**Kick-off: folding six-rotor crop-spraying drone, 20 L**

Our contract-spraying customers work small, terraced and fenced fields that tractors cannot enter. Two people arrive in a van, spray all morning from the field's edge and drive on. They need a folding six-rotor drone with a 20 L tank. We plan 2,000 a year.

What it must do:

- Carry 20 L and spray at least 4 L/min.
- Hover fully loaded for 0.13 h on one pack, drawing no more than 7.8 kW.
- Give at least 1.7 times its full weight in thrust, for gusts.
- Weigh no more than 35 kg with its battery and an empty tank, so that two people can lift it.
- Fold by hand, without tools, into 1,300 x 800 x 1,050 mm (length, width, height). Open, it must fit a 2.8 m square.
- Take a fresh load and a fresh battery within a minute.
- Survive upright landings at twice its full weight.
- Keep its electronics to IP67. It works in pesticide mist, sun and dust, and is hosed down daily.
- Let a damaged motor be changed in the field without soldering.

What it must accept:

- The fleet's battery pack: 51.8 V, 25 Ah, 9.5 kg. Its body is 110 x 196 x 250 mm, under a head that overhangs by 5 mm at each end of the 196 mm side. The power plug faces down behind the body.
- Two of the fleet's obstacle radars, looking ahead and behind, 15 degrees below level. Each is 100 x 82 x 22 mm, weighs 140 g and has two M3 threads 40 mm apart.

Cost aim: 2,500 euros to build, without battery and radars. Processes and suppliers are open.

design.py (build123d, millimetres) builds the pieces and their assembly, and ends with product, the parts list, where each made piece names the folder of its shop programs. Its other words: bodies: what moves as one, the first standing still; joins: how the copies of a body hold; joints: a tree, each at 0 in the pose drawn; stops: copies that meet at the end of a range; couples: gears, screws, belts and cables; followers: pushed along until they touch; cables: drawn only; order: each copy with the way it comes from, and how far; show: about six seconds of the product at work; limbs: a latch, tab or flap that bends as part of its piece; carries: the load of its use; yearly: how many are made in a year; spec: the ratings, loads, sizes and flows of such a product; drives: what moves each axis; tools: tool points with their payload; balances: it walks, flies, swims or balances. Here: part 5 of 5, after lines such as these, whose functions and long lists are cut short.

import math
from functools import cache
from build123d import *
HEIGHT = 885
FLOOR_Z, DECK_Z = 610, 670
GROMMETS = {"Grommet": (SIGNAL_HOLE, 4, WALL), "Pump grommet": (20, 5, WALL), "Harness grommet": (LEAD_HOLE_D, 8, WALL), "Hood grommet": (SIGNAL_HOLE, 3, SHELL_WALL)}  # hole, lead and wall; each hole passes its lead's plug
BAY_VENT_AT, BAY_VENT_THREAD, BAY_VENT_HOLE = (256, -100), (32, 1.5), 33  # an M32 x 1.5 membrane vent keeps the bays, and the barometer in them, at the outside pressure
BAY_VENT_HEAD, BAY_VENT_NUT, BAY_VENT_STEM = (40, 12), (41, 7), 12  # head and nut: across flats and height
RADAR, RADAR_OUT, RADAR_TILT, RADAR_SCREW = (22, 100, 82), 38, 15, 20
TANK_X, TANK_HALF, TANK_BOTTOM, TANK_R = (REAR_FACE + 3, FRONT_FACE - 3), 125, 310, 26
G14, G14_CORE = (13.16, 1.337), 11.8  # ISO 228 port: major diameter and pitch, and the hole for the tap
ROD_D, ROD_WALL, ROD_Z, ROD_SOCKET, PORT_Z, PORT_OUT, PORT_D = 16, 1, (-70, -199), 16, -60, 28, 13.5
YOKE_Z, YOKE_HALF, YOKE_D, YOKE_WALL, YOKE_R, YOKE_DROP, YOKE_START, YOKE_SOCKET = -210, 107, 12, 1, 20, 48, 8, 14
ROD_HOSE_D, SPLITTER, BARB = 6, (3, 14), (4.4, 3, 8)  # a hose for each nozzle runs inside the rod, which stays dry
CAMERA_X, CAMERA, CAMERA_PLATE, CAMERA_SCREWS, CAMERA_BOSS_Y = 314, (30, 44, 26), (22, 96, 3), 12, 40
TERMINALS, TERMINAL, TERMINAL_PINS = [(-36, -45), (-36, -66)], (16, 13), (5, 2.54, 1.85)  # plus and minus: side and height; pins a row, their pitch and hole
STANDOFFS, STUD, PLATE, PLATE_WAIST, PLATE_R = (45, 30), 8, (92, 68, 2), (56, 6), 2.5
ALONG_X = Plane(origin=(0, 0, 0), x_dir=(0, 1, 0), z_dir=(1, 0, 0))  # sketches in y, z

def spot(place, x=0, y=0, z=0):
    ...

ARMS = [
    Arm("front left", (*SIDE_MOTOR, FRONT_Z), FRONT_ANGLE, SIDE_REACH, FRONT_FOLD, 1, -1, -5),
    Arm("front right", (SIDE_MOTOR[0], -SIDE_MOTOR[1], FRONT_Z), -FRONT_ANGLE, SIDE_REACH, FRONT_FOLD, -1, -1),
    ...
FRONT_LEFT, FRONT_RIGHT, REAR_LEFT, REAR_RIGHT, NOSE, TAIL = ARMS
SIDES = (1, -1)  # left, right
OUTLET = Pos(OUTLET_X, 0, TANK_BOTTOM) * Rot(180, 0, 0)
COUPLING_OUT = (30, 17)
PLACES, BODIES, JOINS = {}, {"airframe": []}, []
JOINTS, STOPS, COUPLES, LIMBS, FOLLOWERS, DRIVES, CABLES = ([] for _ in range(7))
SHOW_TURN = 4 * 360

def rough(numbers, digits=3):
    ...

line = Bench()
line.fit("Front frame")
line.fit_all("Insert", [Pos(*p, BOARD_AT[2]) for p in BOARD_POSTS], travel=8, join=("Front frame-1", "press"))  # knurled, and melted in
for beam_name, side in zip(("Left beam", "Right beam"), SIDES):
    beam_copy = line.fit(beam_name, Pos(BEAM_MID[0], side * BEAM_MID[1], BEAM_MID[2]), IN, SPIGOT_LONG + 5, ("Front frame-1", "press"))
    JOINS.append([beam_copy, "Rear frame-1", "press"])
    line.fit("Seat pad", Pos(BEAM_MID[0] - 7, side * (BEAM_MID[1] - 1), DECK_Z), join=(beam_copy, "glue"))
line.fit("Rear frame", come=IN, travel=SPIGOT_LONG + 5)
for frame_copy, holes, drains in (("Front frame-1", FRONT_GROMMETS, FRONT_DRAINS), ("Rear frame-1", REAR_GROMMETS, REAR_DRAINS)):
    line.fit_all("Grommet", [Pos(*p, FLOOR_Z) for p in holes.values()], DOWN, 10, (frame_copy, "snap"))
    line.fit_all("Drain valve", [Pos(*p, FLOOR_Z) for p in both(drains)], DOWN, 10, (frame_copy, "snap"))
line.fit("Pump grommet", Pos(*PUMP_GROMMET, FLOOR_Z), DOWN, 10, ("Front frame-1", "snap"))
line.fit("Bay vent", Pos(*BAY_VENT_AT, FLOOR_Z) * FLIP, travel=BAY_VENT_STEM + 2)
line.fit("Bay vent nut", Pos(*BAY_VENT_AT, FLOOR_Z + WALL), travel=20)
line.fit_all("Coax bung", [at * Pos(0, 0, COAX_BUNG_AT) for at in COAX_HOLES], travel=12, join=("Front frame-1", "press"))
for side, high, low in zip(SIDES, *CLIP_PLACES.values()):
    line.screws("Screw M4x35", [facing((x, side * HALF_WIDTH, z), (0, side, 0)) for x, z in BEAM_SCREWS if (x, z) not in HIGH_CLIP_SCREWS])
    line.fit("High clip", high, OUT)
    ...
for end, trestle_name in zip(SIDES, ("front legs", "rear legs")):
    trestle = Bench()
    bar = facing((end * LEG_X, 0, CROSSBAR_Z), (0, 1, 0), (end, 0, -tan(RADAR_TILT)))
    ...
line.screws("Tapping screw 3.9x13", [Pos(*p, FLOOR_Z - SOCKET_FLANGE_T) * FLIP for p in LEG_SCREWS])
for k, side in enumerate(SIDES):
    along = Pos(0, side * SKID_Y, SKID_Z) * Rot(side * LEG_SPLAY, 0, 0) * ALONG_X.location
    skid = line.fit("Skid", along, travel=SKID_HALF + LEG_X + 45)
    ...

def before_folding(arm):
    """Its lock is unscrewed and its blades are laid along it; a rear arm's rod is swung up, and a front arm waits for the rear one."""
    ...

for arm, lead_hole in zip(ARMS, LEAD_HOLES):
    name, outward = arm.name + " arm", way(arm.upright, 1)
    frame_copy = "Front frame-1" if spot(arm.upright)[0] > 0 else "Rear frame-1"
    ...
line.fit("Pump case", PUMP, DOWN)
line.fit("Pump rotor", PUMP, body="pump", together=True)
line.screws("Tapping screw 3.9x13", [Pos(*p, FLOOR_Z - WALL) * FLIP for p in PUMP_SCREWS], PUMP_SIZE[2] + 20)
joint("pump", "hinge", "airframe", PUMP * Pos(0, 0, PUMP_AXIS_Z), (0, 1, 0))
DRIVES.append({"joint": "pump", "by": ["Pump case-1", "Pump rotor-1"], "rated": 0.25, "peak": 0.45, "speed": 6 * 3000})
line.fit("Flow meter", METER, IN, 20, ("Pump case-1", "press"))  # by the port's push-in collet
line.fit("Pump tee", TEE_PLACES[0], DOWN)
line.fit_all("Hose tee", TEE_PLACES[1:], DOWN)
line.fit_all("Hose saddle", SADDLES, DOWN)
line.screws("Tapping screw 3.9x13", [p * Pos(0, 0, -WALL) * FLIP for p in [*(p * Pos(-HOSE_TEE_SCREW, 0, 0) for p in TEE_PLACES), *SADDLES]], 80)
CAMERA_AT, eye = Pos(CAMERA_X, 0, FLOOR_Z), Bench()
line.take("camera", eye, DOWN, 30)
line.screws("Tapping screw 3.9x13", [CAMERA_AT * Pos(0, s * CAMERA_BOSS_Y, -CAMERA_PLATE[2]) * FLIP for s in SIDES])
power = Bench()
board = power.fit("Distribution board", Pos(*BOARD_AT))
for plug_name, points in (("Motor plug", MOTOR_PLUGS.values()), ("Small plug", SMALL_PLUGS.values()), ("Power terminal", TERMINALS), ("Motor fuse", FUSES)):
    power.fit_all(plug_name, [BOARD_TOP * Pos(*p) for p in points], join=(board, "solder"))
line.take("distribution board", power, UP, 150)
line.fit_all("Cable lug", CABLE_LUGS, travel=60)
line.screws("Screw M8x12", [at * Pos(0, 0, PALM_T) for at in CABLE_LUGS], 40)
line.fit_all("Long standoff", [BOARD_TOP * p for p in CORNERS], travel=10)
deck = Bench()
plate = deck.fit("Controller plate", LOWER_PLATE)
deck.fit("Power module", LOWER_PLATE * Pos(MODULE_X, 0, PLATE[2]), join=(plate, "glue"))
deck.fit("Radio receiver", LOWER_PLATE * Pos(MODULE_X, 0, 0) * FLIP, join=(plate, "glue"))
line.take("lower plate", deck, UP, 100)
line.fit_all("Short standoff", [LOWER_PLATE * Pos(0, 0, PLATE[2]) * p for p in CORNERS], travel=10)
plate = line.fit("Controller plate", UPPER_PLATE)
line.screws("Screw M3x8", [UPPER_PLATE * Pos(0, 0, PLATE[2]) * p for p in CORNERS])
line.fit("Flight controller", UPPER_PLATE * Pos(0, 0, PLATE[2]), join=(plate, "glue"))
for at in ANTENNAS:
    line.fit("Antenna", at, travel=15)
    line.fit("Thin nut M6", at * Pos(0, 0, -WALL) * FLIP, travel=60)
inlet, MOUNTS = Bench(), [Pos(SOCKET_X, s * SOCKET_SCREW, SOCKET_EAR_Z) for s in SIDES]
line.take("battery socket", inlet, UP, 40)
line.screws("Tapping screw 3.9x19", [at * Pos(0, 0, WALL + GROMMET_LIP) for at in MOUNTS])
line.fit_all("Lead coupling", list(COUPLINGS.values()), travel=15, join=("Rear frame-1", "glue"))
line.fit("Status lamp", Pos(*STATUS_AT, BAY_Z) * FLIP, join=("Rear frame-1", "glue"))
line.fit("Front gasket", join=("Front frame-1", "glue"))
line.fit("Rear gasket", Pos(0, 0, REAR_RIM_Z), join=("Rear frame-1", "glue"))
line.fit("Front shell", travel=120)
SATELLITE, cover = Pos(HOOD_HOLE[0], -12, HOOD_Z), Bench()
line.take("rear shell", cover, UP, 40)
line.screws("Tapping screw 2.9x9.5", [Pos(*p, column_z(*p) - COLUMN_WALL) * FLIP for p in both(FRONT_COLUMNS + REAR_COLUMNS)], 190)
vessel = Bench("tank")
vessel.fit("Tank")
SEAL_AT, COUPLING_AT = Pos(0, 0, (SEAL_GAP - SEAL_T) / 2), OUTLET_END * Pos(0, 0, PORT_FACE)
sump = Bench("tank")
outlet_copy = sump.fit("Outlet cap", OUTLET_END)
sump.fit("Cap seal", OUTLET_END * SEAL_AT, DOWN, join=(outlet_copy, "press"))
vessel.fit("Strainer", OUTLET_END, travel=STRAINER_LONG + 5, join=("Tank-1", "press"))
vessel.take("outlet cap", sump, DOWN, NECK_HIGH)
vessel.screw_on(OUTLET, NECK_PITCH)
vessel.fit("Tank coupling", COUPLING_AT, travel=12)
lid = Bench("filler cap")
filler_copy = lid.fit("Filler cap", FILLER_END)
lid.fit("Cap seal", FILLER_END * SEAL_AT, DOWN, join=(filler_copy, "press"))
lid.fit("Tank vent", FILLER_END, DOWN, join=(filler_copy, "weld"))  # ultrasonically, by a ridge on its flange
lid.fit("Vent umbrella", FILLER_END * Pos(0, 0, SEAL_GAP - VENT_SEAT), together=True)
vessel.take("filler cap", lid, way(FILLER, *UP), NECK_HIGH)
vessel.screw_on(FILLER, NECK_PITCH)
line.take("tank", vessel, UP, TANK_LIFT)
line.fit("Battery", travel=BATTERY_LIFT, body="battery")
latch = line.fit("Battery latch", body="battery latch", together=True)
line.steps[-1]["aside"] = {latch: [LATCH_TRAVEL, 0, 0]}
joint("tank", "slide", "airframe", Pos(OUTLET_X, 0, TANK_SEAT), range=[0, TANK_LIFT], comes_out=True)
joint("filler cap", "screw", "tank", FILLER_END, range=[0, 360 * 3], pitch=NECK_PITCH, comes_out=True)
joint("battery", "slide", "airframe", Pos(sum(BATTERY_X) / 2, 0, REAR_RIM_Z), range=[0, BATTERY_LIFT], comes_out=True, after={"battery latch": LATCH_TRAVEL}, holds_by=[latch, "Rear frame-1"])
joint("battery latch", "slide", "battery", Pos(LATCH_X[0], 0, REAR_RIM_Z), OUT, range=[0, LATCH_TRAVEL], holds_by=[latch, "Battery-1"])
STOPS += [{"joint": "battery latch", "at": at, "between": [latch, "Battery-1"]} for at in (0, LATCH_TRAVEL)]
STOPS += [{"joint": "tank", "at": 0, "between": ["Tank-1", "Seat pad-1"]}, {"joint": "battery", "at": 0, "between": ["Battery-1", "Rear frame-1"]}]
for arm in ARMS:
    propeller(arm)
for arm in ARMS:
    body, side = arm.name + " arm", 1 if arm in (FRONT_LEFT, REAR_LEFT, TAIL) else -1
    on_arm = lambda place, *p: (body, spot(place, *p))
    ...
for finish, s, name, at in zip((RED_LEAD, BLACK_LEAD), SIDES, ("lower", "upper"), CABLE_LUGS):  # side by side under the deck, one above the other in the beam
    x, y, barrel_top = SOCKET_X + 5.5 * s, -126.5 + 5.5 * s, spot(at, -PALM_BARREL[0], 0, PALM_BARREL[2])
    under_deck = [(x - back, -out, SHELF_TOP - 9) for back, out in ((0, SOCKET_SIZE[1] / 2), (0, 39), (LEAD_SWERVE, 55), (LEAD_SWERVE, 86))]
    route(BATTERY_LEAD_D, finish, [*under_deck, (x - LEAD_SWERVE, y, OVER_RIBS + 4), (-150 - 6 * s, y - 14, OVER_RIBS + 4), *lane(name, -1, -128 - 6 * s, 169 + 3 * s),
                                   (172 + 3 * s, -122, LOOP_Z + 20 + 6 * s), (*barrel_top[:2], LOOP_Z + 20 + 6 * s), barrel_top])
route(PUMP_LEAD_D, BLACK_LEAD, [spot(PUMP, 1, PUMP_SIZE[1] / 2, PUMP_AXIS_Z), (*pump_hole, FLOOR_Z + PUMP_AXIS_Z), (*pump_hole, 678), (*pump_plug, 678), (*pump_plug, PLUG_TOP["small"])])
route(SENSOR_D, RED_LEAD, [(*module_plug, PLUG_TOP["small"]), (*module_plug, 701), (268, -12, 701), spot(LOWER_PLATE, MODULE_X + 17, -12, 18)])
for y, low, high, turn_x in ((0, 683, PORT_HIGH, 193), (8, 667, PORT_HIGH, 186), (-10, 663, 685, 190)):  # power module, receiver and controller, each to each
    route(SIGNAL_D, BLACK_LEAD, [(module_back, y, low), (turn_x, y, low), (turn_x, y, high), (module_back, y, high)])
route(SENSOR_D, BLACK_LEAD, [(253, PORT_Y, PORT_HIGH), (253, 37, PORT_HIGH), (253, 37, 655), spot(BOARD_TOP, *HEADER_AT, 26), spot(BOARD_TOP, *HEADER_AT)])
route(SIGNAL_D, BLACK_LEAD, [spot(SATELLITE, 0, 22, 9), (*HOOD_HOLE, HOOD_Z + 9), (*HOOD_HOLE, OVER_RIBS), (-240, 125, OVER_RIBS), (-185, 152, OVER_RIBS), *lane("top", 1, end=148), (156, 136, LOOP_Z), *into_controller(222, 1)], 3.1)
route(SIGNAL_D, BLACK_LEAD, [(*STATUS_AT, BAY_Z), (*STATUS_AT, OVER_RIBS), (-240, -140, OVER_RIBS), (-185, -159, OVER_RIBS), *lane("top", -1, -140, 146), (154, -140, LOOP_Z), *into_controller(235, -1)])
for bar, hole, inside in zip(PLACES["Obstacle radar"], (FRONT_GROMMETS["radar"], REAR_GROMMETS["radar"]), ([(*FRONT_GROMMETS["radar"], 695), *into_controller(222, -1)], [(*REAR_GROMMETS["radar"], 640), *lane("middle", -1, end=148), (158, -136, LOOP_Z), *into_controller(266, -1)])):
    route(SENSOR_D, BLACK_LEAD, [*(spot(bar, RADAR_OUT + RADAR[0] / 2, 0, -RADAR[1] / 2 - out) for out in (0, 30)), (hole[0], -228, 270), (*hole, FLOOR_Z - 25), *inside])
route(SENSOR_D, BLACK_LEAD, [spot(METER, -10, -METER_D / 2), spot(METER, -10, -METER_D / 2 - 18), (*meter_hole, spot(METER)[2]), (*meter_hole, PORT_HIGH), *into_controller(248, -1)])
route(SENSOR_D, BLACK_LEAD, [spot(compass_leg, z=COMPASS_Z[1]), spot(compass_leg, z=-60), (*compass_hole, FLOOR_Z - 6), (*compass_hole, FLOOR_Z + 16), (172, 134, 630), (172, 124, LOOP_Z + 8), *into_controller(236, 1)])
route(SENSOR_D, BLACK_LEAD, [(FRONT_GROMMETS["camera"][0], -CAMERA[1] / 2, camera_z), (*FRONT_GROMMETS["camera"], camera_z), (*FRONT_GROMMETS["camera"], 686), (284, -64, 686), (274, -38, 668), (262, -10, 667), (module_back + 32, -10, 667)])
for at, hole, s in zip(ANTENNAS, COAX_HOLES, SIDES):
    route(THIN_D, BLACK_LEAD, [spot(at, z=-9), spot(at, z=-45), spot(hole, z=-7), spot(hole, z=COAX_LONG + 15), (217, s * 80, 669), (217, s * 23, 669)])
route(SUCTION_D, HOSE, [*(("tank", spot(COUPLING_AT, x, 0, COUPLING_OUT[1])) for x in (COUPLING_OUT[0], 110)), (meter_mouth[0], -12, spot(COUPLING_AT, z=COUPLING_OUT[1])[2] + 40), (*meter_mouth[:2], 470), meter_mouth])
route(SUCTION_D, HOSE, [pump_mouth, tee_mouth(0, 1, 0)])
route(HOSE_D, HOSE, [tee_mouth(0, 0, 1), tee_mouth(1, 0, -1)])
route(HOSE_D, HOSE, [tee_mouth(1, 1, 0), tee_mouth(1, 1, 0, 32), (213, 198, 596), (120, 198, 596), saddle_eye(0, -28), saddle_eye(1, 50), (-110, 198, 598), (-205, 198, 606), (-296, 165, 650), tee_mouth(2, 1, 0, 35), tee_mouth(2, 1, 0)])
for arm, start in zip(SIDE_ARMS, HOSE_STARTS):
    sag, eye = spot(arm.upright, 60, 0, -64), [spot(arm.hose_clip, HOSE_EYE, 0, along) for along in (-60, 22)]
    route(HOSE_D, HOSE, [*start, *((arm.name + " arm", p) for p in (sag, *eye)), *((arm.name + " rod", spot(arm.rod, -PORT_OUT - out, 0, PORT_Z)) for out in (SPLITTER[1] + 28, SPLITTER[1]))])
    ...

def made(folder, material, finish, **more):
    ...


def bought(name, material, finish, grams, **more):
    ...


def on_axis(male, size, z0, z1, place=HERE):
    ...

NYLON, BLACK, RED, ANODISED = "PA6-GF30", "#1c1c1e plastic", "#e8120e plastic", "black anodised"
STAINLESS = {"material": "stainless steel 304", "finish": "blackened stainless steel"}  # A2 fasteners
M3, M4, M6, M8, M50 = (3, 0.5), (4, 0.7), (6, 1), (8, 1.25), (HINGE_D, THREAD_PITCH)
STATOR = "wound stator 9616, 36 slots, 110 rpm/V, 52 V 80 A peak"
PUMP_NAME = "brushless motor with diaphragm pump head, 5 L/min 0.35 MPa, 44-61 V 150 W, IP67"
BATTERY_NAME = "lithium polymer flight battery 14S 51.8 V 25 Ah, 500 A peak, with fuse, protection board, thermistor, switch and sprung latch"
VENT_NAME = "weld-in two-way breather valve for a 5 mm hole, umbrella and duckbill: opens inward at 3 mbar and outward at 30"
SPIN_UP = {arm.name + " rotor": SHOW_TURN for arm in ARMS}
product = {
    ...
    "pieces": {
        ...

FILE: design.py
        "Leg socket": made("leg_socket", NYLON, BLACK),
        "Leg": made("leg", "aluminium 6061-T6", ANODISED),
        "Crossbar": made("crossbar", "aluminium 6061-T6", ANODISED),
        "Skid": made("skid", "aluminium 6061-T6", ANODISED),
        "Crossbar tee head half": made("crossbar_tee_head_half", NYLON, BLACK),
        "Crossbar tee nut half": made("crossbar_tee_nut_half", NYLON, BLACK),
        "Skid tee": made("skid_tee", NYLON, BLACK),
        "Foot sleeve": made("foot_sleeve", "foam", "black foam"),
        "Radar bracket": made("radar_bracket", NYLON, BLACK),
        "Rod clamp": made("rod_clamp", NYLON, BLACK),
        "Rod swivel": made("rod_swivel", NYLON, BLACK),
        "Rod root": made("rod_root", "silicone", "black rubber"),
        "Rod head": made("rod_head", NYLON, BLACK),
        "Rod tube": made("rod_tube", "aluminium 6061-T6", ANODISED),
        "Rod tee": made("rod_tee", NYLON, BLACK),
        "Yoke arm": made("yoke_arm", "stainless steel 304", "black paint"),
        "Hose clip": made("hose_clip", "PA6", BLACK),
        "Hose saddle": made("hose_saddle", "PA6", BLACK),
        "Camera bracket": made("camera_bracket", NYLON, BLACK),
        "Controller plate": made("controller_plate", "phenolic laminate", BLACK),
        "Distribution board": made("distribution_board", "FR4", "black"),
        "Side arm tube": bought("carbon tube 40 x 37 x 750, one end notched, the other slotted, drilled and chamfered", "carbon fibre", BLACK, 210),
        "End arm tube": bought("carbon tube 40 x 37 x 520, one end notched, the other slotted, drilled and chamfered", "carbon fibre", BLACK, 145),
        "Left-turning blade": bought("folding propeller blade for a 750 mm rotor, counterclockwise", "carbon-filled nylon", "#3a3a3c plastic", 71),
        "Right-turning blade": bought("folding propeller blade for a 750 mm rotor, clockwise", "carbon-filled nylon", "#3a3a3c plastic", 71),
        "Blade washer": bought("nylon washer 10.2 x 20 x 0.8", "PA6", "white plastic", 0.2),
        "Disc spring": bought("disc spring DIN 2093 C, 20 x 10.2 x 0.5, 254 N", "stainless spring steel", "stainless steel", 0.91, flexible=True),
        "Lock ring": {"bought": "ORING 40x1.5", "material": "rubber EPDM"},
        "Stator": bought(STATOR, "laminated silicon steel", "steel", 330),
        "Winding": bought(STATOR, "copper", "copper", 230),
        "Magnet ring": bought("rotor ring 103 x 22.5 with 42 neodymium magnets", "steel ring with neodymium magnets", "blackened steel", 165),
        "Bearing outer ring": {"bought": "BEARING 6901"},
        "Bearing inner ring": {"bought": "BEARING 6901"},
        "Circlip": bought("circlip for a 12 mm shaft, 1 mm thick", "stainless spring steel", "stainless steel", 0.5),
        "Speed controller": bought("field-oriented speed controller 80 A, 12-14 cells, potted, with lamp output", "potted electronics", BLACK, 130),
        "Phase plug": bought("three-pole plug pair with 4 mm bullet contacts, 50 A, 90 A peak", "nylon and brass", "yellow plastic", 12),
        "Arm coupling": bought("in-line plug pair XT90 (2+2), 90 A peak, in a closed-cell foam sleeve", "foam over nylon and brass", "black foam", 20),
        "Arm lamp": bought("green navigation lamp 12 V 1 W, plug for 37 mm tube", "polycarbonate", "#4f9a2c plastic", 25),
        "Tube plug": bought("tube end plug or cap, plug for tube dia. 20 x 1-2", "polyethylene", BLACK, 1.5),
        "Nozzle body": bought("nozzle body with drip valve and 100 mesh tip screen, push-on for 12 mm tube, barb for 6 mm hose", "acetal", BLACK, 14),
        "Nozzle cap": bought("nozzle cap with 110 degree flat-fan tip 015", "acetal", RED, 6),
        "Hose splitter": bought("Y piece, 8 mm push-in to two barbs for 6 mm hose", "acetal", BLACK, 4),
        "Strainer": bought("flanged suction strainer for a 34 mm hole, 60 long, 100 mesh", "PP", "#2f7d46 plastic", 9),
        "Tank vent": bought(VENT_NAME, "PP", "white plastic", 0.4),
        "Vent umbrella": bought(VENT_NAME, "rubber EPDM", "black rubber", 0.05),
        "Flow meter": bought("flow meter 0.3-10 L/min with empty signal, 5 V 0.1 W, IP67, 12 mm stem and push-in", "acetal", BLACK, 30),
        "Pump tee": bought("push-in tee 8-12-8 with a mounting foot", "acetal", BLACK, 14),
        "Hose tee": bought("push-in tee 8-8-8 with a mounting foot", "acetal", BLACK, 12),
        "Tank coupling": bought("quick-release elbow with shut-off valve, G1/4 with O-ring, 12 mm hose", "acetal", BLACK, 24, threads=[on_axis(True, G14, 0, -7)]),
        "Pump case": bought(PUMP_NAME, "nylon and aluminium", BLACK, 268),
        "Pump rotor": bought(PUMP_NAME, "steel", "blackened steel", 120),
        "Battery": bought(BATTERY_NAME, "cased lithium polymer cells", "#4a4b4e plastic", 9480),
        "Battery latch": bought(BATTERY_NAME, "acetal", BLACK, 20),
        "Battery socket": bought("battery socket with guide posts, 300 A, 500 A peak, anti-spark", "nylon and brass", BLACK, 120),
        "Socket mount": bought("rubber half-grommet mount on a flanged steel sleeve, for a 12 mm hole and a 4 mm screw", "rubber", "black rubber", 1.3, flexible=True),
        "Power terminal": bought("board power terminal M8, 25 pins, 320 A, 600 A for 10 s", "brass", "tin", 22, threads=[on_axis(False, M8, TERMINAL[1], 1.5)]),
        "Cable lug": bought("upright crimp lug 25 mm2, M8, sleeved", "copper", "tin", 18),
        "Motor plug": bought("plug and board socket XT90 (2+2), 90 A peak", "nylon and brass", "yellow plastic", 16),
        "Small plug": bought("plug and board socket XT60I (2+1), 30 A", "nylon and brass", "yellow plastic", 8),
        "Motor fuse": bought("bolt-down fuse 125 A, 70 V DC, on two soldered M5 board terminals", "nylon and brass", BLACK, 20),
        "Lead coupling": bought("in-line plug pair XT90 (2+2), 90 A peak", "nylon and brass", "yellow plastic", 18),
        "Flight controller": bought("crop-spraying flight controller 5 V 3 W, with gyroscopes, accelerometers and barometer", "aluminium case", "#55575a paint", 75),
        "Power module": bought("power module 14 cells to 5 V 3 A and 12 V 3 A, fused", "aluminium case", "#55575a paint", 42),
        "Radio receiver": bought("radio receiver with data and video link, 12 V 3 W", "aluminium case", BLACK, 30),
        "Satellite receiver": bought("satellite receiver, 5 V 0.5 W", "plastic case", BLACK, 30),
        "Compass": bought("potted compass for a 17 mm bore, 5 V 0.1 W", "potted electronics", BLACK, 10),
        "Status lamp": bought("status lamp 5 V 1 W", "polycarbonate", "white plastic", 12),
        "Antenna": bought("2.4 GHz antenna on an M6 foot", "plastic and brass", BLACK, 18, threads=[on_axis(True, M6, 0, -9)]),
        "Camera": bought("pilot's camera with two lamps, 12 V 3 W", "aluminium case", BLACK, 55, threads=[on_axis(False, M3, 0, -7, Pos(0, s * CAMERA_SCREWS)) for s in SIDES]),
        "Obstacle radar": bought("obstacle radar 24 GHz, 12 V 2 W", "plastic case", BLACK, 140, threads=[on_axis(False, M3, RADAR_OUT, RADAR_OUT + 7, Pos(0, s * RADAR_SCREW) * ALONG_X.location) for s in SIDES]),
        **{name: bought(f"split rubber cable seal for a {hole} mm hole in a {wall} mm wall, {lead} mm lead", "rubber EPDM", "black rubber", grams, flexible=True) for (name, (hole, lead, wall)), grams in zip(GROMMETS.items(), (1, 2.7, 4, 1))},
        "Coax bung": bought("split rubber bung for a 4 mm hole, 2 mm lead", "rubber EPDM", "black rubber", 0.1),
        "Drain valve": bought("duckbill drain valve for an 8 mm hole", "silicone", "black rubber", 0.5, flexible=True),
        "Bay vent": bought("screw-in ePTFE membrane vent M32 x 1.5 with O-ring, 16 L/min at 12 mbar, IP67", "polycarbonate", BLACK, 15, threads=[on_axis(True, BAY_VENT_THREAD, 0, -BAY_VENT_STEM)]),
        "Bay vent nut": bought("gland nut M32 x 1.5, 41 across flats", "PA6-GF30", BLACK, 6, threads=[on_axis(False, BAY_VENT_THREAD, 0, BAY_VENT_NUT[1])]),
        **{name: bought(f"brass standoff M3 x {long}, stud {STUD}, tapped 8 deep", "brass", "brass", round(0.22 * long, 1), threads=[on_axis(True, M3, -0.75, -STUD), on_axis(False, M3, long, long - 8)])
           for name, long in zip(("Long standoff", "Short standoff"), STANDOFFS)},
        "Insert": {"bought": "INSERT M3x6"},
        **{name: {"bought": "ISO7380 " + name.split()[-1], **STAINLESS} for name in PLACES if name.startswith(("Screw M", "Bolt M"))},
        **{name: {"bought": "TAPPING " + name.split()[-1], **STAINLESS} for name in PLACES if name.startswith("Tapping")},
        **{name: {"bought": f"{standard} {name.split()[-1]}", **STAINLESS} for name, standard in (
            ("Cap screw M4x40", "ISO4762"), ("Countersunk screw M3x8", "ISO10642"), ("Nut M3", "ISO4032"), ("Nut M4", "ISO4032"), ("Thin nut M6", "ISO4035"), ("Lock nut M4", "ISO10511"), ("Lock nut M8", "ISO10511"))},
    },
    "bodies": BODIES,
    "joins": JOINS,
    "joints": JOINTS,

    "stops": STOPS,
    "couples": COUPLES,
    "limbs": LIMBS,
    "followers": FOLLOWERS,
    "drives": DRIVES,
    "tools": [{"on": "Tank-1", "at": [sum(TANK_X) / 2, 0, FLOOR_Z], "payload_kg": 20}],
    "balances": True,
    # Supply: the battery gives 51.8 V, 155 A in a loaded hover and 413 A for seconds (about 420 A at the controllers' limit), through its socket (300 A, 500 A peak)
    # and two 25 mm2 silicone leads, bolted to the distribution board's terminals (320 A, 600 A peak).
    # 51.8 V rail, board: six speed controllers (80 A each, fuse 125 A; one harness with two 12 AWG cores and a signal pair), the pump (2.5 A, fuse 6.3 A) and the power module (1 A, fuse 3 A).
    # A rotor gives 88 N at 2950 rpm and 3.6 N m in a loaded hover, and 168 N at 4100 rpm, 6.9 N m and 79 A.
    # Each speed controller drives its stator through three phase leads, and its arm lamp from a 12 V output. The rotors have no encoders or brakes.
    # 5 V rail, power module, 3 A: flight controller, which feeds the satellite receiver, the compass, the flow meter and the status lamp.
    # The flow meter closes the loop on the pump, and its empty signal ends the spraying run.
    # 12 V rail, power module, 3 A: radio receiver (with the camera and two antennas on it) and, through the flight controller's ports, both radars.
    # The flight controller's seven pulse outputs reach the speed controllers and the pump by the board's header.
    # Stopping: the radio disarms the motors, the flight controller stops them when a landed aircraft has lost its radio for 2 s, and pulling the battery isolates them.
    "cables": CABLES,
    "order": line.steps,
    "show": [
        {"light": True, "move": {**SPIN_UP, "pump": SHOW_TURN}, "seconds": 2.5, "steady": True},
        {"move": {name: value for arm in ARMS[2:] for name, value in before_folding(arm).items()}, "seconds": 0.8},
        {"move": {arm.name + " arm": arm.fold for arm in ARMS[2:]}, "seconds": 1.2},
        {"move": {name: value for arm in ARMS[:2] for name, value in before_folding(arm).items()}, "seconds": 0.5},
        {"move": {arm.name + " arm": arm.fold for arm in ARMS[:2]}, "seconds": 1.2},
    ],
    "carries": [{"on": ["Tank-1"], "newtons": 196}],
    "spec": {
        "grams": 33800,  # 53.8 kg at take-off, less 20 kg of liquid; leads and hoses are 1.5 kg of it
        "size": [None, None, HEIGHT],
        "volts": 51.8,
        "watts": 7800,
        "ip": 67,  # the units outside are potted; the bays are closed by gaskets, cable seals and sealant, breathe through a membrane and drain through duckbills
        "run_hours": 0.13,
        "loads": [{"in": "Tank-1", "bar": 0.06}, {"in": "Hose splitter-1", "bar": 3.5}, {"in": "Nozzle body-1", "bar": 3.5}],  # the tank is vented, and bears only its head of liquid
        "flows": [
            {"of": "water", "bar": 0.06, "in": rough(spot(OUTLET, z=-30)), "out": rough(spot(COUPLING_AT, COUPLING_OUT[0] - 2, 0, COUPLING_OUT[1])), "bore": 8},
            {"of": "water", "bar": 3.5, "in": rough(spot(FRONT_RIGHT.rod, 2 - PORT_OUT - SPLITTER[1], 0, PORT_Z)), "out": rough(spot(FRONT_RIGHT.rod, SPLITTER[0] + BARB[2] - PORT_OUT - 2, ROD_HOSE_D / 2, PORT_Z)), "bore": 2.5},
            *({"of": "water", "bar": 3.5, "in": rough(spot(FRONT_RIGHT.yoke, s * YOKE_HALF, 0, BARB[2] - YOKE_DROP - 2)), "out": rough(spot(FRONT_RIGHT.yoke, s * YOKE_HALF, 0, -YOKE_DROP - 28)), "bore": 2.5} for s in SIDES),
        ],
    },
}
